**Background**

A drone racing league runs its own fleet at outdoor tracks, lends the craft to pilots and pays for every repair. It needs an electric four-rotor racing quadcopter, flown by radio from the live picture of a nose camera. Crashes are routine. Between heats a mechanic has a folding table and hand tools.

**Goals**

- Thrust of at least 6 times the flying weight, with a fresh battery.
- Heats of 2 minutes, with full throttle in short bursts.
- Camera angle set by hand between level and 30° up, and held in flight.
- Broken propellers, arms and motors exchanged at the track, with no soldering.
- Motors stop when the pilot disarms them or the radio signal is lost.

**Constraints**

- Volume: 1,000 craft a year.
- Race class: 180 mm between diagonally opposite rotor axes.
- Flying mass: 520 g at most, battery included.
- Transport crate: 260 × 260 × 110 mm a craft, propellers and antenna fitted, battery removed.
- Battery, already stocked: four cells, 14.8 V, 1,500 mAh, 180 g, XT60 plug, held by a 20 mm strap.
- Camera, already stocked: 21.8 mm wide, with an M2 pivot thread in each side.
- Video on 5.8 GHz, with an antenna on a standard SMA thread.
- The frame must also accept the league's spare flight controllers, which have hole squares of 30.5 mm (M3) or 20 mm (M2).
- Use in dry weather from -10 to 40 °C, on grass and dust.
- The maker is a small model aircraft firm. It has machining, printing, sheet cutting and assembly benches, and regular suppliers for castings, mouldings, composites, pressed and folded metal, circuit boards, surface treatment, motor parts and radio equipment.

# The design

**Thrust, and the propeller that fits a 180 mm diagonal**

At the 520 g limit, six times the weight is 0.52 × 9.81 × 6 = 30.6 N, or 7.7 N a rotor. I aim for 8.5 N.

A square layout puts neighbouring axes 180 / √2 = 127.3 mm apart. Five inch propellers would leave 0.3 mm between tips. Three inch ones clear easily, but ideal air power at a given thrust rises as the disc shrinks: 7.7 N takes about 200 W, against 150 W for four inches. So I take four inches: 101.6 mm across, 25.7 mm between tips, and a swept outline of 229 mm square.

At 8.5 N the ideal power is 176 W. I expect a small three-blade propeller to be a little over half efficient, so about 330 W at 28,000 rpm, which is 0.11 N m. A 2205 stator wound for 2,300 rpm/V gives 4.15 N mm/A, so 27 A gives 0.11 N m. The 7.7 N target needs about 0.10. Both exceed the 0.08 N m, at 20 A, that the motor can hold continuously, so they are for short bursts. At 28,000 rpm the winding generates 12.2 V, which leaves 2.6 V of the nominal 14.8 for resistance and battery sag. That is thin. A fresh pack adds 2 V; the drop at 108 A has to be worked out, and thrust tested.

**A frame that breaks in pieces**

A one-piece cross is lighter and has fewer joints, but one broken arm scraps it and strips the whole craft. I use four separate arms, 4 mm thick, clamped between a 2 mm lower plate and a 1.5 mm bracket. Each has two M3 screws, and the roots butt against each other so an arm can't swing. One outline serves all four corners, two of them turned over, so the league stocks one arm.

The plates and arms are routed from phenolic laminate. Routing needs no tool per shape, which suits 1,000 sets a year and quick changes. Carbon laminate is the obvious rival and several times as stiff. But it conducts, and here motor leads lie on the arms, live lands hang 3.7 mm above the bracket, and the receiver's aerial sits inside the frame. Phenolic insulates and lets radio through. Its price is crash strength.

At full thrust the arm is stressed most just outside the plates: 8.5 N × 42 mm on a section 15 × 4 mm gives about 9 MPa, against roughly 100 MPa for the sheet. Taking 7 GPa and a rigid root, the motor rises about 0.4 mm. With 37 g at its end the arm then rings at 125 Hz at most, below the hover speed of about 170 Hz but within reach of the gyro, whose filter has to be set for it. A hard landing on one arm will snap it. If landing tests break too many, the arm is the first piece to recut in carbon, with insulation under the leads.

**Battery below, radio above**

A battery on the roof would compete with the antenna for room. I hang it under the lower plate on two rubber pads. They are 2 mm thick and the screw heads stand 1.65 mm proud, so the pack clears them by 0.35 mm at rest; how far a landing squeezes the pads has to be worked out. The strap goes round a 40 mm waist, in notches 22 mm long, and over the bracket beneath the board. At full thrust everything aboard feels 34 / 0.465 = 73 m/s², so the pack pulls with 13 N. A strap at 30 N tension holds it with nearly 60.

Four aluminium standoffs, 26 mm long, carry the top plate. With the camera level, the case's top is 0.9 mm below that plate. Propeller tips pass the standoffs by 3.6 mm. The transmitter and receiver are taped under the roof, and the SMA socket goes through it.

The camera stands between two 2 mm plates whose tabs are trapped by the lower and top plates. One M2 screw a side is both pivot and clamp. The top plate ends the tilt at 7° down and 33° up. Rubber strips, squeezed 0.2 mm, stop the plates rattling.

**Motors that come apart**

I build the motors round bought stators, magnets and bearings, because a bent shaft or dented bell should not cost a winding. A turned aluminium base carries two 683 bearings. The shaft slides into them and is held by a clip and washer underneath. Thrust pulls the clip up against the lower bearing, whose outer ring bears on a solid land.

Fourteen magnets sit inside a steel ring, so speed presses them into it. The ring is pressed on a 7075 cap with 0.07 mm interference, 0.028 at the tolerance limits. Aluminium shrinks more than steel: 26 mm × 11 × 10⁻⁶ × 30 K takes away 0.009 mm at -10 °C, and speed about 0.003. The 0.016 left still holds about 0.3 N m, against the motor's 0.11.

Two rotors turn each way. The clockwise shafts have left-hand M5 threads, so drag tightens every propeller nut.

The propellers are injection moulded in polycarbonate, which bends before it breaks. At 28,000 rpm a blade of about 1 g pulls with some 250 N on 18 mm² at the hub, about 14 MPa. Thrust bending adds about as much. Together that is half the yield stress. Fatigue and the notch at the root aren't in that sum, and must be before release.

**One board for control and power**

Separate speed controllers on the arms would keep power away from the gyro, but would sit where crashes happen. I put flight control and four motor channels on one board, 43 mm long, floating in silicone grommets on the 30.5 mm square. The bracket also has M2 holes on the 20 mm square.

Three leads a motor lie on the arm, pass between standoff and stack screw, and are soldered under the board. The battery leads start under a side tab with a 470 µF capacitor above it. The transmitter and receiver leads have loops that let the roof lift 40 mm while plugged in. Their plugs have different numbers of ways, so none fits a wrong supply.

**Assembly and repair**

Motors are built first. Arms go on the lower plate, then the bracket, stack screws and standoffs. The board is soldered to all four free motors on the bench and lowered on as one unit. Motors are screwed down, then come camera, roof, antenna, pads and propellers.

An arm comes out after six screws, all driven from below: four at the motor, one at the standoff, one at the stack, whose nylon nut is held from the side with pliers. The board stays. For a bent shaft or dented bell, the motor is unscrewed and tipped up on its leads, the clip comes off, and a balanced bell goes in complete with its shaft.

**Against the brief**

- Rotor diagonal: met, 180 mm.
- Crate: met, 229 × 229 × 93 mm in 260 × 260 × 110.
- Flying mass: 285 + 180 = 465 g of 520 as drawn, by estimate. Not shown with strap, motor plugs and adapter plate, which have to be added up; to be weighed.
- Thrust: 4 × 8.5 = 34 N, 7.5 times the weight by calculation; to be tested.
- Two-minute heat: to be tested. With a fifth of the charge kept, the mean current may be 36 A.
- Camera angle: range met, -7 to 33°; the clamp's hold in flight is to be tested.
- Battery, camera, antenna and the 30.5 mm square: met, with an XT60, 22 mm notches for the strap, 21.8 mm between the camera plates, a 1/4-36 SMA thread and M3 screws. Spares without motor channels also need a speed controller, whose place is still to be found.
- 20 mm square: missed. The holes are there, but the bracket has to come up to fit the screws, and these leave at most 18 mm for the 20 mm strap, which must fold. Small boards need an adapter plate, held by the four stack screws above the strap; its height under the roof has to be worked out.
- Temperature: the ring's grip is met at -10 °C; board temperature at 40 °C is to be tested. The N52 magnets stand about 80 °C, so the motors' temperature has to be calculated, or a hotter grade fitted.
- Stop on disarming or lost signal: wired through the receiver; to be tested.
- Exchange at the track: met for propellers and arms. Missed for a complete motor, because its leads are soldered under the board, and all four motors come off with it. A bell can be changed, complete with its shaft. Each motor's three leads need a keyed plug that stands 27 A in bursts; its place on the arm has to be worked out, and its weight comes out of the 55 g left under the mass limit. The model that follows has neither these plugs nor the adapter plate, and it can't be released until it has both.

Other weak spots: full throttle draws 4 × 27 = 108 A through a plug rated for 60 A continuously, so it is for seconds only. For the pack that is 72 C, which the league has to confirm it can give. There is no fuse and no guard against reversed supply; only the keyed XT60 prevents reversal. Whether to add a fuse is a question for the league. The bearings have shields, not seals, so dust will shorten their life; a sealed type for this speed should replace them.

design.py (build123d, millimetres) builds the pieces and their assembly, and ends with product, the parts list, where each made piece names the folder of its shop programs. Its other words: bodies: what moves as one, the first standing still; joins: how the copies of a body hold; joints: a tree, each at 0 in the pose drawn; holds_by: the pair that keeps a setting, or hand, or load; flexible: thin and springy; stops: copies that meet at the end of a range; cables: drawn only; order: each copy with the way it comes from, and how far; show: about six seconds of the product at work; yearly: how many are made in a year; spec: the ratings, loads, sizes and flows of such a product; drives: what moves each axis; tools: tool points with their payload; balances: it walks, flies, swims or balances; tolerances: datums, sizes and fits that matter, by piece. Part 1 of 2:

FILE: design.py
"""A 180 mm racing quadcopter. The nose points to -y, the craft's left side is +x."""
import math

from build123d import *


# Frame: a sandwich of lower plate, four arms and bracket, with the top plate on four standoffs
DIAGONAL = 180
MOTOR_XY = DIAGONAL / 2 * math.cos(math.radians(45))
PAD_T, LOWER_T, ARM_T, BRACKET_T, POST_L, TOP_T, SIDE_T = 2, 2, 4, 1.5, 26, 2, 2
LOWER_Z = PAD_T
ARM_Z = LOWER_Z + LOWER_T
DECK_Z = ARM_Z + ARM_T
POST_Z = DECK_Z + BRACKET_T
TOP_Z = POST_Z + POST_L
ROOF_Z = TOP_Z + TOP_T
POST_X, POST_Y, POST_D, POST_CHAMFER, POST_THREAD, POST_DRILLED = 17.75, 30, 5, 0.2, 7.5, 10
STACK, MINI_STACK = 30.5, 20  # standard hole squares of flight controllers
M3_HOLE, M2_HOLE, PRESS_NUT_HOLE, PRESS_NUT_H = 3.2, 2.2, 4.2, 1.5
WASHER_T = 1  # keeps the motor screws' tips inside the base, clear of the windings
WAIST_X, SEAM, ROOT_ROOM, ROOT_Y = 20, 0.05, 12, 35  # the battery's 20 mm strap goes round the notched waist, over the bracket
MOTOR_CROSS, CLIP_HOLE = (16, 19), 7.5  # the standard foot of 22 mm motors
NOSE_Y, TAIL_Y, NOSE_SLOT, NOSE_SLOT_Y = -42.5, 38.5, (15, 3), -36.8
PAD_SIZE, PAD_R, PAD_Y = (23, 20), 3, 23
RELIEF = 1.6  # dog-bones and the narrowest cuts, for a 1.5 mm cutter
TAB_PLAY = 0.1
STRIP_L, STRIP_T, STRIP_SQUEEZE, STRIP_Y = 9, 1, 0.2, -38.5  # rubber between each camera plate and the top plate
FOOT_TAB, FOOT_TAB_Y, HEAD_TAB, HEAD_TAB_Y, SPARE_TAB_X, SPARE_TAB_Y = 4, -38.5, 5, -30, 10.5, -39.3
TIE_SLOT, TIE_SLOTS = (3.3, 2), [(7.8, -24.2), (7.8, -17.4), (12.6, -17.4), (5.6, 36), (5.6, 42)]
TAIL_HOLE, TAIL_HOLE_AT = 2, (11.5, 28.5)

# Outlines as (x, y, corner radius); the plates give their left half, the arm its rear left copy
ARM_ROOT = [(SEAM, ROOT_Y, 0.5), (SEAM, ROOT_ROOM, 0.5), (ROOT_ROOM, ROOT_ROOM, 2), (ROOT_ROOM, SEAM, 0.3), (WAIST_X, SEAM, 0.3),
            (WAIST_X, 11, 1.3), (22.2, 11.3, 0.6), (22.2, 15, 2), (40, 25.5, 2)]
ARM_PAD = [(57.5, 47.7, 14), (66.5, 50, 10), (71.3, 52.6, 4), (73.8, 58.8, 2), (78.6, 62.7, 0.8), (75.5, 66.5, 3), (75, 71, 3)]
ARM_HORN = [(31, 37.3, 14), (23.5, 35.8, 10), (18, 37.3, 3), (13.6, 37.3, 0.8), (13.6, ROOT_Y, 1.3)]
LOWER_HALF = [(15.3, NOSE_Y, 1.5), (15.6, -38.8, 2), (22.2, -34.5, 4), (22.2, -11.3, 0.6), (WAIST_X, -11, 1.3),
              (WAIST_X, 11, 1.3), (22.2, 11.3, 0.6), (22.2, 34, 4), (14, 37, 4)]
BRACKET_HALF = [(13.2, -25.3, 1.3), (13.2, -34.5, 4), (22.2, -34.5, 4.2), (22.2, -27.5, 2.5), (17.5, -22.5, 4), (19.2, -17.5, 4), (19.2, -12.5, 2.5), (15, -10, 2),
                (15, 10, 2), (19.2, 12.5, 2.5), (19.2, 17.5, 4), (17.5, 22.5, 4), (22.2, 27.5, 2.5), (22.2, 33, 3), (11.5, TAIL_Y, 4)]
BRACKET_WINDOW = (13, 28)
TOP_HALF = [(5.7, -36.3, 1.3), (6.9, -44.6, 0.8), (16, -44.6, 2), (21.7, -30.2, 4), (17.7, -21, 20), (15.8, 0, 150), (17.6, 21, 15), (21.4, 27.5, 5),
            (21.4, 32, 2.5), (17.7, 34, 1.5), (16.4, 45.3, 0.4), (14.8, 42.9, 1.3), (11, 42.9, 4), (7.5, 45.3, 5), (4.2, 46, 0.6), (2.7, 42.8, 2.6)]
VENT_W = 1.7
VENT_ARC = [(-7.2, 5.8), (-8, -1.5), (-6.9, -8.4)]
VENT_EYE = [(-3.7, -2), (-2.9, -4.2)]
VENT_VEE = [(-4.9, -11.5), (-2, -13.8), (5.2, -6.8), (9, -0.6)]
VENT_CHEEK = [(2.3, 0.9, 0.9), (1.4, -4.3, 1.2), (6, -7.9, 0.9), (8.8, -5.8, 0.9), (4.8, -0.3, 2)]
VENT_EAR = [(5.3, 15.8, 0.8), (5.8, 8, 3), (5.9, 2.5, 0.9), (11.2, 2.6, 0.8), (8.4, 6.3, 0.5), (9.3, 8.3, 1.5), (7.5, 12, 2), (7.2, 15.8, 0.8)]

# Motor: a 2205 outrunner; heights from the arm's top face
BELL_D, BASE_D, BASE_H, BASE_RIM_D = 27.9, 27.9, 3.3, 24.8
FOOT_W, NOTCH_H, LEAD_NOTCH_H, NOTCH_R = 6.8, 1.6, 2.3, 3
STATOR_D, STATOR_H, STATOR_Z, TEETH, AIR_GAP = 22, 5, 4.8, 12, 0.3
TUBE_D, TUBE_H, SHOULDER_D, LAND_D = 9, 11, 10.6, 6
BEARING_BORE, BEARING_D, BEARING_W, BEARING_EDGE, BEARING_Z = 3, 7, 3, 0.15, 0.1  # 683ZZ
BALL_D, BALL_CIRCLE = 1.2, 5
RING_Z, RING_TOP, RING_BORE, RING_CHAMFER = 3.8, 11.3, 25.9, 0.2
POLES, MAGNET_H, MAGNET_ARC, MAGNET_TOP = 14, 5.4, 20, STATOR_Z + STATOR_H
SPIGOT_Z, MAGNET_SLOT, RING_PRESS = 8.3, 4.6, 0.07  # the cap's spigot is pressed into the ring, and ends in a comb that spaces the magnets
PUTTY_W, PUTTY_ARC = 1, 15
CAP_ROOF, CAP_TOP, CAP_BORE, CAP_ROOM_D, SEAT_Z, SEAT_D = 12.2, 14.8, 5.5, 24.2, 16, 11
WINDOWS, WINDOW_R, WINDOW_Z, SPOKE_W, POCKET_R = 9, 10.5, 11.2, 2.2, 1.3
STUD_D, STUD_PITCH, THREAD_Z, SHAFT_TOP, SHAFT_END = 5, 0.8, 21, 29.7, -1.8  # M5 propeller stud; it reaches into the nut's insert
STEP_D, COLLAR_D, COLLAR_Z, STUD_HOLE, STUD_HOLE_DEPTH = 4.2, 7, 11.4, 2, 6
THRUST_T, CLIP_T, GROOVE_D, GROOVE_W = 0.3, 0.6, 2.3, 0.65  # DIN 6799 2.3; a shim of 0.2 to 0.4 is picked to set the end play
GROOVE_TOP = BEARING_Z - THRUST_T
PRESS, BOND, BEARING_PLAY, JOURNAL_PLAY = 0.03, 0.04, 0.02, 0.01  # on diameter: interference, glue line, room for retaining compound, and the shaft's sliding fit
TAIL_R, LEAD_D, LEAD_PITCH, LEAD_Z, SLEEVE_L = 9, 1.8, 1.9, 1.2, 12

# Propeller: 4 x 4 inch, three blades; heights from the hub's underside
PROP_D, BLADES, HUB_D, HUB_H, HUB_BORE = 101.6, 3, 13, 7, 5.1
NUT_H, NUT_THREAD, INSERT_H = 7.1, 5.3, 1.3  # DIN 6926 M5
BLADE = [  # radius, leading edge (across, height), trailing edge (across, height), thickness
    (3.6, 3.6, 5.6, -3.2, 1.6, 2.6), (13, 6, 6, -4.9, 1.1, 2.3), (22.5, 7.1, 6.3, -6.2, 0.6, 1.8),
    (32, 7.7, 6.4, -7, 0.5, 1.5), (41.5, 7.9, 6.4, -6.8, 1, 1.4), (51, 7.7, 6.1, -5.9, 1.9, 1.35)]
CAMBER, ROOT_R, HUB_R, DRAFT = 0.04, 0.8, 0.5, math.tan(math.radians(1))
STATIONS, TIP_R = (0, 0.03, 0.12, 0.3, 0.55, 0.75, 0.9, 1), 1.6  # places along the chord; the tip's corners
LEAST_WALL, TRAILING_EDGE, HEEL = 1.05, 0.8, 0.25  # the rear of the section stays thick enough for polycarbonate to fill, and ends in a bevelled land
CORE_R, CORE_W, CORE_ARC, CORE_DEPTH, CORE_FILLET = 4.5, 1.3, 60, 4.5, 0.4  # pockets under the hub
ROTORS = {  # side, end, hand (1: anticlockwise from above), angle of the first blade
    "front left": (1, -1, -1, -19), "front right": (-1, -1, 1, -45), "rear right": (-1, 1, -1, 39), "rear left": (1, 1, 1, 12)}

# Camera: the 21.8 mm mini size, with an M12 x 0.5 lens; sizes from its pivot
CAMERA_W, CAMERA_FRONT, CAMERA_SPLIT, CAMERA_BACK, CAMERA_WALL = 21.8, 3.8, 4.5, 8, 1.2
LENS_RISE, LENS_D, LENS_FRONT, LENS_THREAD, GLASS_D = 5, 17, 18, 12, 13.4
PIVOT_Y, PIVOT_Z, TILT, TILT_RANGE, CAMERA_PLUG_Z, PIVOT_THREAD = -36.5, 18.7, 28, (-7, 33), 12, 4.6
CASE_SCREWS, CASE_SCREW_D, CASE_SCREW_L, SENSOR_Y = 17.2, 1.4, 8, 2.75
SIDE_X, SIDE_BACK = (CAMERA_W + SIDE_T) / 2, -26  # a 19 mm camera takes a 1.4 washer on each pivot screw

# Board: the flight controller, with the four motor channels on its underside; it floats in grommets that stand on the press nuts
BOARD_W, BOARD_L, BOARD_T, STACK_NUT_H, STACK_RING = 37.5, 43, 1.6, 2.4, 6.2
GROMMET_D, GROMMET_FOOT, GROMMET_HOLE, GROMMET_LIP_D, GROMMET_LIP, GROMMET_SQUEEZE = 6, 2.2, 4, 5, 0.8, 0.2  # foot and lip as squeezed, and by how much
FC_Z = POST_Z + PRESS_NUT_H + GROMMET_FOOT
FC_TOP = FC_Z + BOARD_T
BOARD_END = [(BOARD_W / 2, BOARD_W / 2, (BOARD_W - STACK) / 2), (12.5, BOARD_W / 2, 1), (12.5, BOARD_L / 2, 1)]
BOARD_TAB = [(-BOARD_W / 2, 12, 1), (-27.5, 12, 1.5)]  # for the battery's leads and capacitor, opposite the USB socket
PHASE_X, PHASE_Y, PHASE_PAD = (10, 6, 2), 14.9, (3, 2.6)  # lands on the underside
BATTERY_X, BATTERY_PAD, BATTERY_PITCH, BATTERY_LEAD_D = -23.8, (6, 8), 13, 3.4  # lands under the tab, 5 between the poles
CAN_X, CAN_D, CAN_H, FILTER_D, FILTER_H = -21.3, 10, 10.5, 6.3, 3  # the battery rail's capacitor stands on the tab
XT60_AT, XT60_SIZE, XT60_PITCH = (-31, 56), (15.6, 16, 8), 7.2  # unplugged, it rests behind the rear right arm; in flight it hangs on the battery under the frame
SH_PITCH, SH_DEPTH, SH_HEIGHT, SH_PLUG_OUT = 1, 2.9, 4.25, 1.8  # JST SH
FC_SOCKETS = {"video": (-12.5, 0, 90), "receiver": (-7, 17.5, 0), "camera": (8.3, -17.5, 180)}  # x, y, turn
WAYS = {"video": 5, "receiver": 4, "camera": 3, "spare": 4}  # no lead fits a socket of another supply
PORT_AT, USB_AT, FILTER_AT = (8.3, 15.5), (16.5, -6.8), (8.3, 3.3)
VTX_SIZE, VTX_AT, RX_SIZE, RX_AT, TAPE_T = (30, 21, 3.5), (-2, -7.5), (11, 15, 3), (-9.5, 15), 1
AERIAL_SIZE, AERIAL_AT, WIRE_D, WIRE_BEND = (4, 4, 5), (2.5, 5), 0.8, 3

# Antenna: SMA, 1/4-36 thread, 8 across flats
SMA_Y, SMA_D, SMA_PITCH, SMA_HOLE, SMA_AF, SMA_L = 29.5, 6.35, 25.4 / 36, 6.5, 8, 8.5
SMA_WASHER_T, SMA_NUT_H, COUPLING_H = 0.3, 1.5, 6.5
ANTENNA_Z = ROOF_Z + SMA_WASHER_T + SMA_NUT_H + 0.2
ANTENNA_L, WHIP_D, TIP_D, TIP_L = 53.5, 5.3, 7.3, 17

ON_FLOOR = (Align.CENTER, Align.CENTER, Align.MIN)
HANGING = (Align.CENTER, Align.CENTER, Align.MAX)
QUADRANTS = [(side, end) for side, end, _, _ in ROTORS.values()]
POSTS = [(side * POST_X, end * POST_Y) for side, end in QUADRANTS]
STACK_HOLES = [(side * STACK / 2, end * STACK / 2) for side, end in QUADRANTS]
MOTOR_HOLES = [(way * MOTOR_CROSS[0] / 2, 0) for way in (1, -1)] + [(0, way * MOTOR_CROSS[1] / 2) for way in (1, -1)]
BATTERY_PADS = [(BATTERY_X, way * BATTERY_PITCH / 2) for way in (-1, 1)]  # plus, minus


def rounded(corners):
    """A face through (x, y, radius) corners."""
    with BuildSketch(mode=Mode.PRIVATE) as face:
        with BuildLine():
            Polyline([corner[:2] for corner in corners], close=True)
        make_face()
        for x, y, radius in corners:
            if radius:
                fillet(face.vertices().sort_by_distance((x, y, 0))[0], radius)
    flat = face.sketch.face()
    return flat if flat.normal_at().Z > 0 else -flat


def both_sides(half):
    return half + [(-x, *rest) for x, *rest in reversed(half)]


def pair(x, y):
    return (x, y), (-x, y)


def tab_slot(tab):
    """The slot for a tab of the camera plate, with a relief across each end."""
    length = tab + TAB_PLAY
    with BuildSketch(mode=Mode.PRIVATE) as slot:
        Rectangle(SIDE_T + TAB_PLAY, length)
        with GridLocations(0, length - RELIEF, 1, 2):
            SlotCenterToCenter(SIDE_T + TAB_PLAY, RELIEF)
    return slot.sketch


def turned(profile):
    """A section of (radius, height) points, to be revolved about z."""
    with BuildSketch(Plane.XZ, mode=Mode.PRIVATE) as section:
        with BuildLine():
            Polyline(profile, close=True)
        make_face()
    return section.sketch


def ring(outside, bore, height):
    with BuildPart() as part:
        Cylinder(outside / 2, height, align=ON_FLOOR)
        Hole(bore / 2)
    return part.part


def hexagon(flats, low, high, bevel=0.3):
    """A hexagon bar with its corners turned off at both ends."""
    corner = flats / math.sqrt(3) + 0.01
    with BuildPart(mode=Mode.PRIVATE) as bar:
        with BuildSketch(Plane.XY.offset(low)):
            RegularPolygon(flats / 2, 6, major_radius=False)
        extrude(amount=high - low)
        revolve(turned([(0, low), (flats / 2 - 0.1, low), (corner, low + bevel), (corner, high - bevel), (flats / 2 - 0.1, high), (0, high)]), Axis.Z, mode=Mode.INTERSECT)
    return bar.part


# ---------------------------------------------------------------- frame

def make_lower_plate():
    with BuildPart() as plate:
        with BuildSketch():
            add(rounded(both_sides(LOWER_HALF)))
            with Locations(*pair(SIDE_X, FOOT_TAB_Y)):
                add(tab_slot(FOOT_TAB), mode=Mode.SUBTRACT)
            with Locations((0, NOSE_SLOT_Y)):
                SlotOverall(*NOSE_SLOT, mode=Mode.SUBTRACT)
        extrude(amount=LOWER_T)
        with Locations(*POSTS, *STACK_HOLES):
            Hole(M3_HOLE / 2)
    return plate.part


def make_arm():
    """One outline for all four: two are turned over. The roots butt against each other."""
    near, far = (spacing / 2 for spacing in MOTOR_CROSS)
    with BuildPart() as arm:
        with BuildSketch():
            add(rounded(ARM_ROOT + ARM_PAD + [(y, x, radius) for x, y, radius in reversed(ARM_PAD)] + ARM_HORN))
            with Locations((MOTOR_XY, MOTOR_XY)):
                Circle(CLIP_HOLE / 2, mode=Mode.SUBTRACT)
                with PolarLocations((near + far) / 2, 4):
                    SlotCenterToCenter(far - near, M3_HOLE, mode=Mode.SUBTRACT)
        extrude(amount=ARM_T)
        with Locations((POST_X, POST_Y), (STACK / 2, STACK / 2)):
            Hole(M3_HOLE / 2)
    return arm.part


def make_bracket():
    with BuildPart() as plate:
        with BuildSketch():
            add(rounded(both_sides(BRACKET_HALF)))
            RectangleRounded(*BRACKET_WINDOW, 3, mode=Mode.SUBTRACT)
        extrude(amount=BRACKET_T)
        with Locations(*POSTS):
            Hole(M3_HOLE / 2)
        with Locations(*STACK_HOLES):
            Hole(PRESS_NUT_HOLE / 2)
        with GridLocations(MINI_STACK, MINI_STACK, 2, 2):
            Hole(M2_HOLE / 2)
        with Locations(*pair(*TAIL_HOLE_AT)):
            Hole(TAIL_HOLE / 2)
    return plate.part


def make_top_plate():
    with BuildPart() as plate:
        with BuildSketch():
            add(rounded(both_sides(TOP_HALF)))
            with Locations(*pair(SIDE_X, HEAD_TAB_Y), *pair(SPARE_TAB_X, SPARE_TAB_Y)):  # the front pair is spare
                add(tab_slot(HEAD_TAB), mode=Mode.SUBTRACT)
            with Locations(*[place for slot in TIE_SLOTS for place in pair(*slot)]):
                SlotOverall(*TIE_SLOT, rotation=90, mode=Mode.SUBTRACT)
            SlotArc(Edge.make_three_point_arc(*VENT_ARC), VENT_W, mode=Mode.SUBTRACT)  # ornamental vents over the transmitter
            for line, width in ((VENT_EYE, 2.2), (VENT_VEE, VENT_W)):
                for start, end in zip(line, line[1:]):
                    SlotCenterPoint((Vector(start) + Vector(end)) / 2, end, width, mode=Mode.SUBTRACT)
            add([rounded(VENT_CHEEK), rounded(VENT_EAR)], mode=Mode.SUBTRACT)
        extrude(amount=TOP_T)
        with Locations(*POSTS):
            Hole(M3_HOLE / 2)
        with Locations((0, SMA_Y)):
            Hole(SMA_HOLE / 2)
    return plate.part


def make_camera_plate():
    """Drawn flat: x runs aft and y up, as the plate stands in the frame."""
    front, brow, shoulder = NOSE_Y + 0.2, -44.4, TOP_Z - STRIP_T + STRIP_SQUEEZE  # the top plate seats on the standoffs, and squeezes the strip
    foot = (FOOT_TAB_Y - FOOT_TAB / 2, FOOT_TAB_Y + FOOT_TAB / 2)
    head = (HEAD_TAB_Y - HEAD_TAB / 2, HEAD_TAB_Y + HEAD_TAB / 2)
    with BuildPart() as plate:
        with BuildSketch() as side:
            with BuildLine():
                Polyline((front, ARM_Z), (foot[0], ARM_Z), (foot[0], LOWER_Z), (foot[1], LOWER_Z), (foot[1], DECK_Z), (SIDE_BACK, DECK_Z), (SIDE_BACK, shoulder),
                         (head[1], shoulder), (head[1], ROOF_Z), (head[0], ROOF_Z), (head[0], shoulder), (brow, shoulder))
                ThreePointArc((brow, shoulder), (front - 0.1, PIVOT_Z), (front, ARM_Z))
            make_face()
            fillet([side.vertices().sort_by_distance((*corner, 0))[0] for corner in ((foot[1], DECK_Z), (head[0], shoulder), (head[1], shoulder))], RELIEF / 2)
            with Locations((foot[0], ARM_Z - RELIEF / 2)):  # a relief lets the foot seat
                Circle(RELIEF / 2, mode=Mode.SUBTRACT)
        extrude(amount=SIDE_T)
        with Locations((PIVOT_Y, PIVOT_Z)):
            Hole(M2_HOLE / 2)
    return plate.part


def make_camera_strip():
    with BuildPart() as strip:
        Box(SIDE_T, STRIP_L, STRIP_T, align=HANGING)
    return strip.part


def make_standoff():
    """Knurled over its length, tapped M3 at both ends."""
    with BuildPart() as post:
        Cylinder(POST_D / 2, POST_L, align=ON_FLOOR)
        chamfer(post.edges().filter_by(GeomType.CIRCLE), POST_CHAMFER)
        with Locations(Location((0, 0, POST_L)), Location((0, 0, 0), (180, 0, 0))):
            Cylinder(1.5, POST_THREAD, align=HANGING, mode=Mode.SUBTRACT)
            Cylinder(1.25, POST_DRILLED, align=HANGING, mode=Mode.SUBTRACT)
    return post.part


def make_battery_pad():
    with BuildPart() as pad:
        with BuildSketch():
            RectangleRounded(*PAD_SIZE, PAD_R)
        extrude(amount=PAD_T)
    return pad.part


# ---------------------------------------------------------------- motor

def base_notch():
    """The room between two feet of the motor base, open at the rim."""
    edge, out = FOOT_W / 2, BASE_D / 2 + 2
    return rounded([(edge, edge, NOTCH_R), (out, edge, 0), (out, out, 0), (edge, out, 0)])


def base_window():
    with BuildSketch(mode=Mode.PRIVATE) as window:
        add(base_notch())
        Circle(BASE_RIM_D / 2, mode=Mode.INTERSECT)
        fillet(window.vertices().sort_by_distance((0, 0, 0))[-2:], POCKET_R)
    return window.sketch


def base_section():
    """Outside and inside of the motor base, each from the underside up."""
    tube, seat, land = (TUBE_D - BOND) / 2, (BEARING_D + BEARING_PLAY) / 2, LAND_D / 2
    outside = [(BASE_D / 2 - 0.2, 0), (BASE_D / 2, 0.2), (BASE_D / 2, BASE_H - 0.2), (BASE_D / 2 - 0.2, BASE_H), (SHOULDER_D / 2, BASE_H),
               (SHOULDER_D / 2, STATOR_Z), (tube, STATOR_Z), (tube, TUBE_H - 0.5), (tube - 0.3, TUBE_H)]
    inside = [(seat + 0.3, 0), (seat, 0.3), (seat, BEARING_Z + BEARING_W), (land, BEARING_Z + BEARING_W),
              (land, TUBE_H - BEARING_W), (seat, TUBE_H - BEARING_W), (seat, TUBE_H - 0.3), (seat + 0.3, TUBE_H)]
    return outside, inside


def make_motor_base():
    outside, inside = base_section()
    with BuildPart() as base:
        revolve(turned(outside + inside[::-1]), Axis.Z)
        for shape, height in ((base_notch(), NOTCH_H), (base_window(), BASE_H)):
            with BuildSketch():
                with PolarLocations(0, 4):
                    add(shape)
            extrude(amount=height, mode=Mode.SUBTRACT)
        extrude(base_notch(), LEAD_NOTCH_H, dir=(0, 0, 1), mode=Mode.SUBTRACT)  # the leads leave toward +x +y
        with Locations(*MOTOR_HOLES):
            Hole(1.5)
    return base.part


def make_stator_core():
    with BuildPart() as core:
        with BuildSketch(Plane.XY.offset(STATOR_Z)):
            Circle(STATOR_D / 2)
            Circle(STATOR_D / 2 - 0.9, mode=Mode.SUBTRACT)
            with PolarLocations(STATOR_D / 2, TEETH, 180 / TEETH):
                Rectangle(3, 1.3, mode=Mode.SUBTRACT)  # slot openings between the tooth tips
            with PolarLocations(8, TEETH):
                Rectangle(5, 2)
            Circle(6)
        extrude(amount=STATOR_H)
        with Locations(Location((0, 0, STATOR_Z), (180, 0, 0))):
            CounterSinkHole(TUBE_D / 2, TUBE_D / 2 + 0.3, counter_sink_angle=90)
    return core.part


def make_windings():
    """Twelve coils, their crossovers, and three tails toward +x."""
    middle = STATOR_Z + STATOR_H / 2
    with BuildPart() as coil:
        for radius, wide, high in ((6.3, 3.2, 6.8), (9.7, 4.9, 7.4)):
            with BuildSketch(Plane.YZ.offset(radius)), Locations((0, middle)):
                RectangleRounded(wide, high, wide * 0.3)
        loft()
        with Locations((8, 0, middle)):
            Box(5, 2, STATOR_H, mode=Mode.SUBTRACT)
    with BuildPart() as windings:
        with PolarLocations(0, TEETH):
            add(coil.part)
        with BuildSketch(Plane.XY.offset(STATOR_Z + STATOR_H)):
            Circle(6.6)
            Circle(5.4, mode=Mode.SUBTRACT)
        extrude(amount=0.6)
        with Locations(*[(TAIL_R, lane * 1.6, LEAD_Z - 0.5) for lane in (-1, 0, 1)]):
            Cylinder(0.5, STATOR_Z - LEAD_Z + 0.4, align=ON_FLOOR)
    return windings.part


def cap_window():
    """One cooling window of the bell cap, between two spokes; it runs out past the rim."""
    with BuildSketch(mode=Mode.PRIVATE) as window:
        reach = BELL_D / 2 + 3
        apex = SPOKE_W / 2 / math.sin(math.pi / WINDOWS)
        half = (reach - apex) * math.tan(math.pi / WINDOWS)
        Polygon((apex, 0), (reach, -half), (reach, half), align=None)
        Circle(WINDOW_R, mode=Mode.SUBTRACT)
        fillet(window.vertices().sort_by(Axis.X)[:2], POCKET_R)
    return window.sketch


def cap_section():
    """The bell cap's spigot, crown and inside."""
    rim, spigot, room, bore = BELL_D / 2, (RING_BORE + RING_PRESS) / 2, CAP_ROOM_D / 2, CAP_BORE / 2
    skirt = [(spigot - 0.2, SPIGOT_Z), (spigot, SPIGOT_Z + 0.5), (spigot, RING_TOP), (rim, RING_TOP)]
    crown = [(rim, 12.2), (11.2, CAP_TOP), (SEAT_D / 2 + 0.8, SEAT_Z - 0.8), (SEAT_D / 2, SEAT_Z)]
    inside = [(room, SPIGOT_Z), (room, CAP_ROOF - 0.5), (room - 0.5, CAP_ROOF), (bore + 0.3, CAP_ROOF), (bore, CAP_ROOF + 0.3), (bore, SEAT_Z)]
    return skirt, crown, inside


def make_bell_cap():
    skirt, crown, inside = cap_section()
    with BuildPart() as cap:
        revolve(turned(skirt + crown + inside[::-1]), Axis.Z)
        with BuildSketch(Plane.XY.offset(WINDOW_Z)):
            with PolarLocations(0, WINDOWS):
                add(cap_window())
        extrude(amount=SEAT_Z, mode=Mode.SUBTRACT)
        with BuildSketch(Plane.XY.offset(SPIGOT_Z)):
            with PolarLocations(CAP_ROOM_D / 2, POLES, MAGNET_ARC / 2):
                Rectangle(3, MAGNET_SLOT)
        extrude(amount=MAGNET_TOP - SPIGOT_Z, mode=Mode.SUBTRACT)
    return cap.part


def make_rotor_ring():
    with BuildPart() as yoke:
        with BuildSketch(Plane.XY.offset(RING_Z)):
            Circle(BELL_D / 2)
            Circle(RING_BORE / 2, mode=Mode.SUBTRACT)
        extrude(amount=RING_TOP - RING_Z)
        chamfer(yoke.edges().group_by(Axis.Z)[-1], RING_CHAMFER)
    return yoke.part


def make_magnet():
    inner, outer = STATOR_D / 2 + AIR_GAP, (RING_BORE - BOND) / 2
    with BuildPart() as magnet:
        revolve(turned([(inner, MAGNET_TOP - MAGNET_H), (outer, MAGNET_TOP - MAGNET_H), (outer, MAGNET_TOP), (inner, MAGNET_TOP)]), Axis.Z, MAGNET_ARC)
    return magnet.part


def make_balancing_putty():
    """Each bell is spun and brought to grade G6.3 with a dab under the magnets; its size and angle differ from bell to bell."""
    outer, top = RING_BORE / 2, MAGNET_TOP - MAGNET_H
    with BuildPart() as putty:
        revolve(turned([(outer, RING_Z), (outer, top), (outer - PUTTY_W, top), (outer - PUTTY_W / 2, RING_Z)]), Axis.Z, PUTTY_ARC)
    return putty.part


def shaft_section():
    """The shaft's journal end and its stud end, each from its tip to the collar."""
    journal, seat, stud, collar = (BEARING_BORE - JOURNAL_PLAY) / 2, (CAP_BORE + PRESS) / 2, STUD_D / 2, COLLAR_D / 2
    lower = [(journal - 0.3, SHAFT_END), (journal, SHAFT_END + 0.3), (journal, TUBE_H), (STEP_D / 2, TUBE_H), (STEP_D / 2, COLLAR_Z), (collar, COLLAR_Z)]
    upper = [(stud - 0.5, SHAFT_TOP), (stud, SHAFT_TOP - 0.5), (stud, SEAT_Z - 0.1), (seat, SEAT_Z - 0.5), (seat, CAP_ROOF), (collar, CAP_ROOF)]
    return lower, upper


def make_shaft():
    """Both hands have this shape; only the M5 thread differs."""
    lower, upper = shaft_section()
    with BuildPart() as shaft:
        revolve(turned([(0, SHAFT_END), *lower, *upper[::-1], (0, SHAFT_TOP)]), Axis.Z)
        with BuildSketch(Plane.XY.offset(GROOVE_TOP)):
            Circle(BEARING_BORE)
            Circle(GROOVE_D / 2, mode=Mode.SUBTRACT)
        extrude(amount=-GROOVE_W, mode=Mode.SUBTRACT)
        with Locations((0, 0, SHAFT_TOP)):
            Hole(STUD_HOLE / 2, STUD_HOLE_DEPTH)
    return shaft.part


def make_bearing_inner():
    with BuildPart() as inner:
        Cylinder(2.15, BEARING_W, align=ON_FLOOR)
        Hole(BEARING_BORE / 2)
        chamfer(inner.edges().filter_by(GeomType.CIRCLE).group_by(SortBy.RADIUS)[0], BEARING_EDGE)
        with Locations((0, 0, BEARING_W / 2)):
            Torus(BALL_CIRCLE / 2, BALL_D / 2 + 0.02, mode=Mode.SUBTRACT)  # the raceway
    return inner.part


def make_bearing_outer():
    with BuildPart() as outer:
        Cylinder(BEARING_D / 2, BEARING_W, align=ON_FLOOR)
        chamfer(outer.edges().filter_by(GeomType.CIRCLE), BEARING_EDGE)
        Hole(2.9)
        with BuildSketch(Plane.XY.offset(0.3)):  # shields and balls
            Circle(2.9)
            Circle(2.2, mode=Mode.SUBTRACT)
        extrude(amount=BEARING_W - 0.6)
        with Locations((0, 0, BEARING_W / 2)):
            Torus(BALL_CIRCLE / 2, BALL_D / 2)
    return outer.part


def make_thrust_washer():
    return ring(4.6, BEARING_BORE + 0.05, THRUST_T)


def make_clip():
    with BuildPart() as clip:
        with BuildSketch():
            Circle(3)
            Circle(GROOVE_D / 2, mode=Mode.SUBTRACT)
            Polygon((0, -0.97), (0.7, -0.97), (3.2, -1.6), (3.2, 1.6), (0.7, 0.97), (0, 0.97), align=None, mode=Mode.SUBTRACT)
        extrude(amount=CLIP_T)
    return clip.part


def make_lead_sleeve():
    with BuildPart() as sleeve:
        with BuildSketch(Plane.YZ):
            SlotCenterToCenter(2 * LEAD_PITCH + 0.4, 2 * LEAD_Z)
            SlotCenterToCenter(2 * LEAD_PITCH + 0.4, LEAD_D + 0.1, mode=Mode.SUBTRACT)
        extrude(amount=SLEEVE_L)
    return sleeve.part


# ---------------------------------------------------------------- propeller

def blade_line(row, hand, face):
    """Points from the leading to the trailing edge at one radius. face: 1 the back, -1 the underside, 0 the mean line."""
    radius, lead, lead_z, trail, trail_z, thick = row
    chord = math.hypot(lead - trail, lead_z - trail_z)
    upright = chord / (lead - trail)
    points = []
    for s in (*STATIONS[:-1], 1 - HEEL / (lead - trail) * (face < 0)):
        swell = 2.969 * math.sqrt(s) - 1.26 * s - 3.516 * s ** 2 + 2.843 * s ** 3 - 1.036 * s ** 4  # the NACA four-digit thickness
        wall = thick * swell if s <= 0.3 else LEAST_WALL + (thick - LEAST_WALL) * swell if s <= STATIONS[-2] else TRAILING_EDGE
        height = lead_z + (trail_z - lead_z) * s + 4 * CAMBER * chord * s * (1 - s) + face * upright * wall / 2
        points.append(Vector(radius, hand * (lead + (trail - lead) * s), height))
    return points


def blade_section(row, hand):
    """An aerofoil: one curve from the trailing edge round the nose and back."""
    back, under = blade_line(row, hand, 1), blade_line(row, hand, -1)
    along = [math.sqrt(s) for s in STATIONS]
    skin = Edge.make_spline(under[:0:-1] + back, parameters=[-u for u in along[:0:-1]] + along)
    land = back[-1] - Vector(0, 0, TRAILING_EDGE / 2 + 0.1)
    return Face(Wire([skin, Edge.make_line(back[-1], land), Edge.make_line(land, under[-1])]))


def make_propeller(hand=1):
    with BuildPart() as blade:
        loft([blade_section(row, hand) for row in BLADE])
        with BuildSketch() as plan:  # the blunt tip, with round corners
            _, lead, _, trail, _, _ = BLADE[-1]
            Polygon((0, hand * (trail - 9)), (PROP_D / 2 + 1, hand * (trail - 0.1)), (PROP_D / 2 + 1, hand * (lead + 0.1)), (0, hand * (lead + 5)), align=None)
            Circle(PROP_D / 2, mode=Mode.INTERSECT)
            fillet([corner for corner in plan.vertices() if corner.X > 1 and abs(corner.Y) > 1], TIP_R)
        extrude(amount=2 * HUB_H, both=True, mode=Mode.INTERSECT)
    with BuildPart() as propeller:
        end = HUB_D / 2 - HUB_H / 2 * DRAFT
        revolve(turned([(0, 0), (end, 0), (HUB_D / 2, HUB_H / 2), (end, HUB_H), (0, HUB_H)]), Axis.Z)
        fillet(propeller.edges().sort_by(Axis.Z)[-1], HUB_R)
        with PolarLocations(0, BLADES):
            add(blade.part)
        roots = propeller.edges().filter_by(GeomType.BSPLINE)
        fillet([edge for edge in roots if all(math.hypot(end.X, end.Y) < HUB_D / 2 + 0.1 for end in edge.vertices())], ROOT_R)
        Hole(HUB_BORE / 2)
        with BuildSketch():
            with PolarLocations(0, BLADES, 180 / BLADES):
                SlotArc(Edge.make_circle(CORE_R, start_angle=-CORE_ARC / 2, end_angle=CORE_ARC / 2), CORE_W)
        extrude(amount=CORE_DEPTH, taper=1, mode=Mode.SUBTRACT)
        fillet(propeller.faces().filter_by(Plane.XY).group_by(Axis.Z)[1].edges(), CORE_FILLET)
    return propeller.part


def make_propeller_clockwise():
    with BuildPart() as propeller:
        add(mirror(make_propeller(), Plane.XZ, mode=Mode.PRIVATE))
    return propeller.part


def make_lock_nut():
    with BuildPart() as nut:
        revolve(turned([(0, 0), (5.7, 0), (5.9, 0.2), (5.9, 1), (3.9, 1.8), (3.9, NUT_H), (0, NUT_H)]), Axis.Z)
        fillet(nut.edges().filter_by(GeomType.CIRCLE).sort_by(Axis.Z)[-1], 0.7)
        add(hexagon(8, 0.5, NUT_THREAD))
        Hole(STUD_D / 2)
        with Locations((0, 0, NUT_THREAD)):
            Cylinder(3, INSERT_H, align=ON_FLOOR, mode=Mode.SUBTRACT)  # the insert's seat, under the rolled lip
        with Locations((0, 0, NUT_H)):
            Hole(2.7, NUT_H - NUT_THREAD - INSERT_H)
    return nut.part


def make_nut_insert():
    return ring(6, STUD_D, INSERT_H)


# ---------------------------------------------------------------- camera

def lens_turned(profile):
    """A section of (radius, distance ahead of the pivot) points about the lens axis."""
    return Plane((0, 0, LENS_RISE), x_dir=(1, 0, 0), z_dir=(0, -1, 0)) * turned(profile)


LENS_AXIS = Axis((0, 0, LENS_RISE), (0, -1, 0))


def camera_shell(start, depth, inset=0):
    with BuildPart(mode=Mode.PRIVATE) as shell:
        with BuildSketch(Plane.XZ.offset(-start)), Locations((0, LENS_RISE)):
            RectangleRounded(CAMERA_W - 2 * inset, CAMERA_W - 2 * inset, 1.6 - inset)
        extrude(amount=-depth)
    return shell.part


def case_screw_circles(y, d):
    with BuildSketch(Plane.XZ.offset(-y), mode=Mode.PRIVATE) as circles:
        with Locations((0, LENS_RISE)), GridLocations(CASE_SCREWS, CASE_SCREWS, 2, 2):
            Circle(d / 2)
    return circles.sketch


def make_camera_case():
    with BuildPart() as case:
        add(camera_shell(-CAMERA_FRONT, CAMERA_FRONT + CAMERA_SPLIT))
        fillet(case.faces().sort_by(Axis.Y)[0].edges(), 0.6)
        revolve(lens_turned([(0, CAMERA_FRONT), (8.8, CAMERA_FRONT), (7.7, CAMERA_FRONT + 1), (7.5, 8), (7, 8.5), (0, 8.5)]), LENS_AXIS)
        add(camera_shell(CAMERA_WALL - CAMERA_FRONT, 2 * CAMERA_BACK, CAMERA_WALL), mode=Mode.SUBTRACT)
        with Locations(*[(way * (CAMERA_W / 2 - 2.5), -0.5, 0) for way in (1, -1)]):
            Box(5, 5, 4.4)  # bosses for the pivot screws
        extrude(case_screw_circles(SENSOR_Y, 3.2), SENSOR_Y + CAMERA_FRONT - CAMERA_WALL)
        extrude(case_screw_circles(SENSOR_Y, CASE_SCREW_D), 4.5, mode=Mode.SUBTRACT)
        with Locations(*[Location((way * CAMERA_W / 2, 0, 0), (0, way * 90, 0)) for way in (1, -1)]):
            Cylinder(1, PIVOT_THREAD, align=HANGING, mode=Mode.SUBTRACT)
        revolve(lens_turned([(0, 2.4), (LENS_THREAD / 2, 2.4), (LENS_THREAD / 2, 9), (0, 9)]), LENS_AXIS, mode=Mode.SUBTRACT)
    return case.part


def make_camera_back():
    with BuildPart() as back:
        add(camera_shell(CAMERA_SPLIT, CAMERA_BACK - CAMERA_SPLIT))
        add(camera_shell(CAMERA_SPLIT, CAMERA_BACK - CAMERA_SPLIT - CAMERA_WALL, CAMERA_WALL), mode=Mode.SUBTRACT)
        with Locations((0, CAMERA_BACK, CAMERA_PLUG_Z)):
            Box(5, 2 * CAMERA_WALL + 1, SH_DEPTH, mode=Mode.SUBTRACT)  # opening for the socket
        extrude(case_screw_circles(CAMERA_BACK - 0.5, 3.2), CAMERA_BACK - 0.5 - CAMERA_SPLIT)
        extrude(case_screw_circles(CAMERA_SPLIT, 2.1), CAMERA_SPLIT - SENSOR_Y - 1)  # posts that clamp the board
        extrude(case_screw_circles(CAMERA_BACK, CASE_SCREW_D + 0.1), CAMERA_BACK, mode=Mode.SUBTRACT)
        extrude(case_screw_circles(CAMERA_BACK, 2.7), 0.8, mode=Mode.SUBTRACT)
    return back.part


def make_camera_board():
    with BuildPart() as board:
        add(camera_shell(SENSOR_Y, 1, CAMERA_WALL))
        extrude(case_screw_circles(CAMERA_BACK, CASE_SCREW_D + 0.1), CAMERA_BACK, mode=Mode.SUBTRACT)
        with Locations((0, SENSOR_Y - 0.5, LENS_RISE)):
            Box(8, 1, 8)  # the image sensor
    return board.part


def make_case_screw():
    with BuildPart() as screw:
        Cylinder(1.25, 0.7, align=ON_FLOOR)
        fillet(screw.edges().sort_by(Axis.Z)[-1], 0.3)
        Cylinder(CASE_SCREW_D / 2, CASE_SCREW_L, align=HANGING)
        with Locations((0, 0, 0.7)), PolarLocations(0, 2, angular_range=180):
            Box(1.4, 0.3, 0.5, align=HANGING, mode=Mode.SUBTRACT)
    return screw.part


def make_lens_barrel():
    rim, glass = LENS_D / 2, GLASS_D / 2
    with BuildPart() as barrel:
        revolve(lens_turned([(3, 2.6), (LENS_THREAD / 2, 2.6), (LENS_THREAD / 2, 8.5), (7.2, 8.5), (7.2, 10.3), (6.6, 10.3), (6.6, 11), (rim, 13), (rim, LENS_FRONT - 0.4),
                             (rim - 0.4, LENS_FRONT), (glass + 0.4, LENS_FRONT), (glass, LENS_FRONT - 0.5), (glass, LENS_FRONT - 2), (3, LENS_FRONT - 2)]), LENS_AXIS)
    return barrel.part


def make_lens_glass():
    glass = GLASS_D / 2
    with BuildPart() as lens:
        with BuildSketch(Plane((0, 0, LENS_RISE), x_dir=(1, 0, 0), z_dir=(0, 0, -1))):
            with BuildLine():
                Polyline((0, LENS_FRONT + 0.6), (0, LENS_FRONT - 2), (glass, LENS_FRONT - 2), (glass, LENS_FRONT - 0.7))
                TangentArc((0, LENS_FRONT + 0.6), (glass, LENS_FRONT - 0.7), tangent=(1, 0))
            make_face()
        revolve(axis=LENS_AXIS)
    return lens.part


# ---------------------------------------------------------------- the board and what sits on it

def fc_outline():
    rear = both_sides(BOARD_END) + BOARD_TAB
    return rounded(rear + [(x, -y, radius) for x, y, radius in reversed(rear)])


def make_flight_controller():
    with BuildPart() as board:
        extrude(fc_outline(), BOARD_T)
        with Locations(*STACK_HOLES):
            Hole(GROMMET_HOLE / 2)
    return board.part


def make_damper():
    """A grommet at its free height: its foot carries the board, its neck lines the hole and its lip lies under the nut; z = 0 is the board's underside."""
    with BuildPart() as damper:
        Cylinder(GROMMET_D / 2, GROMMET_FOOT + GROMMET_SQUEEZE, align=HANGING)
        with Locations((0, 0, BOARD_T)):
            Cylinder(GROMMET_LIP_D / 2, GROMMET_LIP + GROMMET_SQUEEZE, align=ON_FLOOR)
        fillet(damper.edges().filter_by(GeomType.CIRCLE), 0.3)
        Cylinder(GROMMET_HOLE / 2, BOARD_T, align=ON_FLOOR)
        Hole(1.5)
    return damper.part


def make_socket(ways):
    """JST SH, entered along z."""
    with BuildPart() as socket:
        Box(ways * SH_PITCH + 2, SH_DEPTH, SH_HEIGHT, align=ON_FLOOR)
        with Locations((0, 0, SH_HEIGHT)):
            Box(ways * SH_PITCH + 0.6, SH_DEPTH - 1, 3, align=HANGING, mode=Mode.SUBTRACT)
        with Locations((0, SH_DEPTH / 2 - 0.5, SH_HEIGHT)):
            Box(1, 0.5, 3, align=HANGING, mode=Mode.SUBTRACT)  # keyway
    return socket.part


def make_plug(ways):
    """Its origin is the socket's."""
    with BuildPart() as plug:
        with Locations((0, 0, SH_HEIGHT)):
            Box(ways * SH_PITCH + 0.6 + PRESS, SH_DEPTH - 1 + PRESS, 3, align=HANGING)
            Box(ways * SH_PITCH + 2, SH_DEPTH - 0.2, SH_PLUG_OUT, align=ON_FLOOR)
        with Locations((0, SH_DEPTH / 2 - 0.5, SH_HEIGHT)):
            Box(0.9, 0.4, 3, align=HANGING)  # key
    return plug.part


def make_port():
    """The spare JST SH socket, entered from the rear."""
    ways = WAYS["spare"]
    with BuildPart() as port:
        Box(ways * SH_PITCH + 2, SH_HEIGHT, SH_DEPTH, align=ON_FLOOR)
        with Locations((0, SH_HEIGHT / 2, SH_DEPTH / 2)):
            Box(ways * SH_PITCH + 0.6, 6, SH_DEPTH - 1, mode=Mode.SUBTRACT)
        with Locations((0, -SH_HEIGHT / 2, 0.3)), GridLocations(SH_PITCH, 0, ways, 1):
            Box(0.35, 0.6, 2, align=ON_FLOOR, mode=Mode.SUBTRACT)  # slots of the contacts
        with Locations((0, -SH_HEIGHT / 2 - 0.3, 0)), GridLocations(SH_PITCH, 0, ways, 1):
            Box(0.3, 1, 0.2, align=ON_FLOOR)  # solder tails
    return port.part


def make_usb_socket():
    """Micro USB B, its mouth toward +x."""
    def mouth(grow):
        return rounded(both_sides([(2.7 + grow, 0.3 - grow, 0.2), (3.45 + grow, 1.1, 0.2), (3.45 + grow, 2.15 + grow, 0.3)]))
    with BuildPart() as socket:
        extrude(Plane.YZ.offset(-2.5) * mouth(0.3), 5)
        extrude(Plane.YZ.offset(-1.3) * mouth(0), 4, mode=Mode.SUBTRACT)
        with Locations((0.2, 0, 1.55)):
            Box(3.4, 5, 0.6)  # tongue
        with Locations((2.7, 0, 2.45)):
            Box(0.7, 6, 0.3)  # lead-in lip
        with Locations((0.8, 0, 2.3)), GridLocations(0, 4.4, 1, 2):
            Box(1.2, 0.7, 0.5, mode=Mode.SUBTRACT)  # latch windows
    return socket.part


def make_can(d, height):
    """A surface-mount electrolytic capacitor, with the crimp above its foot."""
    wall, crimp = d / 2, d / 2 - 0.25
    with BuildPart() as can:
        revolve(turned([(0, 0), (wall, 0), (wall, 0.7), (crimp, 0.95), (crimp, 1.1), (wall, 1.35), (wall, height), (0, height)]), Axis.Z)
        fillet(can.edges().filter_by(GeomType.CIRCLE).sort_by(Axis.Z)[-1], 0.35)
    return can.part


def make_battery_plug():
    """XT60 with pins; the leads enter at y = 0 and its mouth faces +y. Plus is the pin at the flat side (-x), minus the one at the bevelled side (+x)."""
    wide, long, high = XT60_SIZE

    def keyed(inset):
        x, z, cut = wide / 2 - inset, high / 2 - inset, 2.6 - inset / 2
        return Plane.XZ * Pos(0, high / 2) * rounded([(-x, z, 0.4), (-x, -z, 0.4), (x - cut, -z, 0.4), (x, cut - z, 0.4), (x, z - cut, 0.4), (x - cut, z, 0.4)])
    with BuildPart() as plug:
        extrude(keyed(0), -long)
        extrude(Pos(0, long / 2) * keyed(0.9), -long, mode=Mode.SUBTRACT)
        with BuildSketch(Plane.XZ), Locations(*pair(XT60_PITCH / 2, high / 2)):
            Circle(1.75)
        extrude(amount=1 - long)
    return plug.part


def make_sleeved_board(size):
    with BuildPart() as unit:
        Box(*size, align=ON_FLOOR)
        fillet(unit.edges().filter_by(Axis.X), 1)
    return unit.part


def make_receiver():
    with BuildPart() as unit:
        add(make_sleeved_board(RX_SIZE))
        with Locations((*AERIAL_AT, 1)):
            Box(*AERIAL_SIZE[:2], AERIAL_SIZE[2] + 1, align=HANGING)
    return unit.part


def make_tape(size):
    with BuildPart() as tape:
        Box(size[0] - 4, size[1] - 3, TAPE_T, align=ON_FLOOR)
    return tape.part


# ---------------------------------------------------------------- antenna

def make_sma_socket():
    """A right-angle bulkhead socket; z = 0 is the underside of the top plate."""
    with BuildPart() as socket:
        Cylinder(SMA_D / 2, SMA_L, align=ON_FLOOR)
        chamfer(socket.edges().sort_by(Axis.Z)[-1], 0.3)
        add(hexagon(SMA_AF, -2, 0))
        Box(5, 5, 6, align=HANGING)
        with Locations((0, -3.5, -4)):
            Cylinder(1.2, 4, rotation=(90, 0, 0))  # crimp for the lead
        with Locations((0, 0, SMA_L)):
            Hole(2.3, 1.9)
    return socket.part


def make_sma_washer():
    return ring(8.6, SMA_HOLE, SMA_WASHER_T)


def make_sma_nut():
    with BuildPart() as nut:
        add(hexagon(SMA_AF, 0, SMA_NUT_H, 0.2))
        Hole(SMA_D / 2)
    return nut.part


def make_antenna_nut():
    with BuildPart() as nut:
        add(hexagon(SMA_AF - 0.1, 0, COUPLING_H, 0.4))
        revolve(turned([(0, COUPLING_H), (3, COUPLING_H), (3, COUPLING_H + 0.5), (3.4, COUPLING_H + 0.5), (3.4, COUPLING_H + 1.5), (0, COUPLING_H + 1.5)]), Axis.Z)
        Cylinder(SMA_D / 2, TOP_Z + SMA_L - ANTENNA_Z, align=ON_FLOOR, mode=Mode.SUBTRACT)
    return nut.part


def dipole_section():
    """Coaxial feed, quarter-wave sleeve and quarter-wave radiator for 5.8 GHz."""
    foot, quarter, tip = COUPLING_H + 1.5, 12.5, ANTENNA_L - 3
    return [(1.8, foot), (1.8, tip - 2 * quarter), (2.2, tip - 2 * quarter), (2.2, tip - quarter), (0.5, tip - quarter), (0.5, tip)]


def make_antenna_dipole():
    section = dipole_section()
    with BuildPart() as dipole:
        revolve(turned([(0, section[0][1]), *section, (0, section[-1][1])]), Axis.Z)
    return dipole.part


def make_antenna_sheath():
    inside = dipole_section()[:4]
    foot, top = inside[0][1], ANTENNA_L - TIP_L + 5
    with BuildPart() as sheath:
        revolve(turned([(3.05, foot), (3.05, foot + 6), (WHIP_D / 2, foot + 9), (WHIP_D / 2, top), (2.2, top), *inside[2::-1]]), Axis.Z)
    return sheath.part


def make_antenna_cap():
    low = ANTENNA_L - TIP_L
    with BuildPart() as cap:
        revolve(turned([(0, low), (TIP_D / 2, low), (TIP_D / 2, ANTENNA_L - 2.2), (0.8, ANTENNA_L), (0, ANTENNA_L)]), Axis.Z)
        rims = cap.edges().filter_by(GeomType.CIRCLE).sort_by(Axis.Z)
        fillet(rims[1], 2)
        fillet(cap.edges().filter_by(GeomType.CIRCLE).sort_by(Axis.Z)[0], 0.8)
        with Locations((0, 0, low)):
            Cylinder(WHIP_D / 2, TIP_L - 2.5, align=ON_FLOOR, mode=Mode.SUBTRACT)
    return cap.part


# ---------------------------------------------------------------- fasteners

def make_button_screw(length):
    """ISO 7380, M3."""
    with BuildPart() as screw:
        with BuildSketch(Plane.XZ):
            with BuildLine():
                Polyline((1.3, 1.65), (0, 1.65), (0, -length), (1.15, -length), (1.5, 0.35 - length), (1.5, 0), (2.85, 0), (2.85, 0.3))
                RadiusArc((1.3, 1.65), (2.85, 0.3), 3)
            make_face()
        revolve(axis=Axis.Z)
        with BuildSketch(Plane.XY.offset(1.65)):
            RegularPolygon(1, 6, major_radius=False)
        extrude(amount=-1.1, mode=Mode.SUBTRACT)
    return screw.part


def make_motor_washer():
    return ring(6, 3.1, WASHER_T)

def make_pivot_screw():
    """A button head M2 x 6."""
    with BuildPart() as screw:
        Cylinder(1.9, 1.2, align=ON_FLOOR)
        fillet(screw.edges().sort_by(Axis.Z)[-1], 0.85)
        Cylinder(1, 6, align=HANGING)
        with BuildSketch(Plane.XY.offset(1.2)):
            RegularPolygon(0.65, 6, major_radius=False)
        extrude(amount=-0.9, mode=Mode.SUBTRACT)
    return screw.part


def make_press_nut():
    with BuildPart() as nut:
        Cylinder(3.15, PRESS_NUT_H, align=ON_FLOOR)
        chamfer(nut.edges().sort_by(Axis.Z)[-1], 0.2)
        Cylinder(PRESS_NUT_HOLE / 2, 0.9, align=HANGING)
        Hole(1.5)
    return nut.part


def make_stack_nut():
    with BuildPart() as nut:
        add(hexagon(5.5, 0, STACK_NUT_H))
        Hole(1.5)
    return nut.part


# ---------------------------------------------------------------- places

MOTORS = [Pos(side * MOTOR_XY, end * MOTOR_XY, DECK_Z) for side, end in QUADRANTS]
STATORS = [motor * Rot(0, 0, math.degrees(math.atan2(-end, -side))) for motor, (side, end) in zip(MOTORS, QUADRANTS)]  # +x toward the middle
BASES = [stator * Rot(0, 0, -45) for stator in STATORS]
BELLS = [motor * Rot(0, 0, angle) for motor, (_, _, _, angle) in zip(MOTORS, ROTORS.values())]
CLOCKWISE = [bell for bell, (_, _, hand, _) in zip(BELLS, ROTORS.values()) if hand < 0]
ANTICLOCKWISE = [bell for bell, (_, _, hand, _) in zip(BELLS, ROTORS.values()) if hand > 0]
ARMS = [Pos(0, 0, ARM_Z + ARM_T / 2) * Rot(90 - 90 * end, 90 - 90 * side, 0) * Pos(0, 0, -ARM_T / 2) for side, end in QUADRANTS]
BEARING_SEATS = [motor * Pos(0, 0, z) for motor in MOTORS for z in (BEARING_Z, TUBE_H - BEARING_W)]
CAMERA = Pos(0, PIVOT_Y, PIVOT_Z) * Rot(-TILT, 0, 0)
PIVOTS = [CAMERA * Pos(way * (SIDE_X + SIDE_T / 2), 0, 0) * Rot(0, way * 90, 0) for way in (1, -1)]
CASE_SCREW_PLACES = [(side * CASE_SCREWS / 2, LENS_RISE + end * CASE_SCREWS / 2) for side, end in QUADRANTS]
FROM_BELOW = Rot(180, 0, 0)
ANTENNA = Pos(0, SMA_Y, ANTENNA_Z) * Rot(0, 0, 20)
VTX_Z, RX_Z = (TOP_Z - TAPE_T - size[2] for size in (VTX_SIZE, RX_SIZE))
SOCKETS = {name: Pos(x, y, FC_TOP) * Rot(0, 0, turn) for name, (x, y, turn) in FC_SOCKETS.items()}
SOCKETS["sensor"] = CAMERA * Pos(0, CAMERA_BACK - SH_HEIGHT, CAMERA_PLUG_Z) * Rot(-90, 0, 0)

if __name__ == "__main__":
    arm, camera_plate, standoff, battery_pad = make_arm(), make_camera_plate(), make_standoff(), make_battery_pad()
    base, core, windings, cap, yoke, magnet, shaft = make_motor_base(), make_stator_core(), make_windings(), make_bell_cap(), make_rotor_ring(), make_magnet(), make_shaft()
    inner, outer, washer, clip, sleeve = make_bearing_inner(), make_bearing_outer(), make_thrust_washer(), make_clip(), make_lead_sleeve()
    propeller, propeller_clockwise, lock_nut, insert = make_propeller(), make_propeller_clockwise(), make_lock_nut(), make_nut_insert()
    screws = {length: make_button_screw(length) for length in (8, 12, 16)}
    motor_washer, pivot_screw, press_nut, stack_nut, damper = make_motor_washer(), make_pivot_screw(), make_press_nut(), make_stack_nut(), make_damper()
    case_screw, strip, putty = make_case_screw(), make_camera_strip(), make_balancing_putty()
    sockets, plugs = ({name: make(WAYS[name]) for name in FC_SOCKETS} for make in (make_socket, make_plug))
    assembly = Compound(children=[
        Location((0, 0, LOWER_Z)) * make_lower_plate(),  # Lower plate-1
        *[place * arm for place in ARMS],  # Arm
        Location((0, 0, DECK_Z)) * make_bracket(),  # Controller bracket-1
        Location((0, 0, TOP_Z)) * make_top_plate(),  # Top plate-1
        *[Plane.YZ.offset(way * SIDE_X - SIDE_T / 2).location * camera_plate for way in (1, -1)],  # Camera plate
        *[Pos(x, y, TOP_Z + STRIP_SQUEEZE) * strip for x, y in pair(SIDE_X, STRIP_Y)],  # Camera plate strip
        *[Pos(x, y, POST_Z) * standoff for x, y in POSTS],  # Standoff
        *[Pos(0, way * PAD_Y, 0) * battery_pad for way in (1, -1)],  # Battery pad
        *[Pos(x, y, ROOF_Z) * screws[8] for x, y in POSTS],  # Top screw
        *[Pos(x, y, LOWER_Z) * FROM_BELOW * screws[12] for x, y in POSTS],  # Frame screw
        *[Pos(x, y, LOWER_Z) * FROM_BELOW * screws[16] for x, y in STACK_HOLES],  # Stack screw
        *[Pos(x, y, POST_Z) * press_nut for x, y in STACK_HOLES],  # Press nut
        *[Pos(x, y, FC_Z) * damper for x, y in STACK_HOLES],  # Damping ring
        *[Pos(x, y, FC_TOP + GROMMET_LIP) * stack_nut for x, y in STACK_HOLES],  # Stack nut
        *[place * base for place in BASES],  # Motor base
        *[place * Pos(x, y, -ARM_T - WASHER_T) * motor_washer for place in BASES for x, y in MOTOR_HOLES],  # Motor washer
        *[place * Pos(x, y, -ARM_T - WASHER_T) * FROM_BELOW * screws[8] for place in BASES for x, y in MOTOR_HOLES],  # Motor screw
        *[stator * core for stator in STATORS],  # Stator core
        *[stator * windings for stator in STATORS],  # Stator windings
        *[stator * Pos(BASE_D / 2 + 0.1, 0, LEAD_Z) * sleeve for stator in STATORS],  # Lead sleeve
        *[seat * outer for seat in BEARING_SEATS],  # Bearing outer ring
        *[seat * inner for seat in BEARING_SEATS],  # Bearing inner ring
        *[bell * shaft for bell in CLOCKWISE],  # Left-hand shaft
        *[bell * shaft for bell in ANTICLOCKWISE],  # Right-hand shaft
        *[bell * cap for bell in BELLS],  # Bell cap
        *[bell * yoke for bell in BELLS],  # Rotor ring
        *[bell * Rot(0, 0, pole * 360 / POLES) * magnet for bell in BELLS for pole in range(POLES)],  # Magnet
        *[bell * putty for bell in BELLS],  # Balancing putty
        *[motor * Pos(0, 0, GROOVE_TOP) * washer for motor in MOTORS],  # Thrust washer
        *[motor * Pos(0, 0, GROOVE_TOP - CLIP_T) * clip for motor in MOTORS],  # Shaft clip
        *[bell * Pos(0, 0, SEAT_Z) * propeller_clockwise for bell in CLOCKWISE],  # Clockwise propeller
        *[bell * Pos(0, 0, SEAT_Z) * propeller for bell in ANTICLOCKWISE],  # Anticlockwise propeller
        *[bell * Pos(0, 0, SEAT_Z + HUB_H) * Rot(0, 0, 15) * lock_nut for bell in CLOCKWISE],  # Black lock nut
        *[bell * Pos(0, 0, SEAT_Z + HUB_H + NUT_THREAD) * insert for bell in CLOCKWISE],  # Black nut insert
        *[bell * Pos(0, 0, SEAT_Z + HUB_H) * Rot(0, 0, 15) * lock_nut for bell in ANTICLOCKWISE],  # Silver lock nut
        *[bell * Pos(0, 0, SEAT_Z + HUB_H + NUT_THREAD) * insert for bell in ANTICLOCKWISE],  # Silver nut insert
        Location((0, 0, FC_Z)) * make_flight_controller(),  # Flight controller-1
        Location((*USB_AT, FC_TOP)) * make_usb_socket(),  # USB socket-1
        Location((*PORT_AT, FC_TOP)) * make_port(),  # Spare socket-1
        Location((*FILTER_AT, FC_TOP)) * make_can(FILTER_D, FILTER_H),  # Filter capacitor-1
        Location((CAN_X, 0, FC_TOP)) * make_can(CAN_D, CAN_H),  # Capacitor-1
        Location((*XT60_AT, 0)) * make_battery_plug(),  # Battery plug-1
        SOCKETS["video"] * sockets["video"],  # Video socket-1
        SOCKETS["video"] * plugs["video"],  # Video plug-1
        SOCKETS["receiver"] * sockets["receiver"],  # Receiver socket-1
        SOCKETS["receiver"] * plugs["receiver"],  # Receiver plug-1
        SOCKETS["camera"] * sockets["camera"],  # Camera lead socket-1
        *[SOCKETS[name] * plugs["camera"] for name in ("camera", "sensor")],  # Camera lead plug
        Location((*RX_AT, TOP_Z - TAPE_T)) * make_tape(RX_SIZE),  # Receiver tape-1
        Location((*RX_AT, RX_Z)) * make_receiver(),  # Receiver-1
        Location((*VTX_AT, TOP_Z - TAPE_T)) * make_tape(VTX_SIZE),  # Transmitter tape-1
        Location((*VTX_AT, VTX_Z)) * make_sleeved_board(VTX_SIZE),  # Video transmitter-1
        CAMERA * make_camera_case(),  # Camera case-1
        CAMERA * make_camera_back(),  # Camera back-1
        CAMERA * make_camera_board(),  # Camera sensor board-1
        SOCKETS["sensor"] * sockets["camera"],  # Camera socket-1
        CAMERA * make_lens_barrel(),  # Lens barrel-1
        CAMERA * make_lens_glass(),  # Lens glass-1
        *[CAMERA * Pos(x, CAMERA_BACK - 0.8, z) * Rot(-90, 0, 0) * case_screw for x, z in CASE_SCREW_PLACES],  # Camera case screw
        *[pivot * pivot_screw for pivot in PIVOTS],  # Pivot screw
        Location((0, SMA_Y, TOP_Z)) * make_sma_socket(),  # SMA socket-1
        Location((0, SMA_Y, ROOF_Z)) * make_sma_washer(),  # SMA washer-1
        Location((0, SMA_Y, ROOF_Z + SMA_WASHER_T), (0, 0, 20)) * make_sma_nut(),  # SMA nut-1
        ANTENNA * make_antenna_nut(),  # Antenna nut-1
        ANTENNA * make_antenna_dipole(),  # Antenna dipole-1
        ANTENNA * make_antenna_sheath(),  # Antenna sheath-1
        ANTENNA * make_antenna_cap(),  # Antenna cap-1
    ])


# ---------------------------------------------------------------- product

def copies(piece, count, first=1):
    return [f"{piece}-{number}" for number in range(first, first + count)]


def thread(male, d, pitch, start, end, **more):
    start, end = ([0, 0, at] if isinstance(at, (int, float)) else list(at) for at in (start, end))
    return {"male": male, "d": d, "pitch": pitch, "from": start, "to": end, **more}
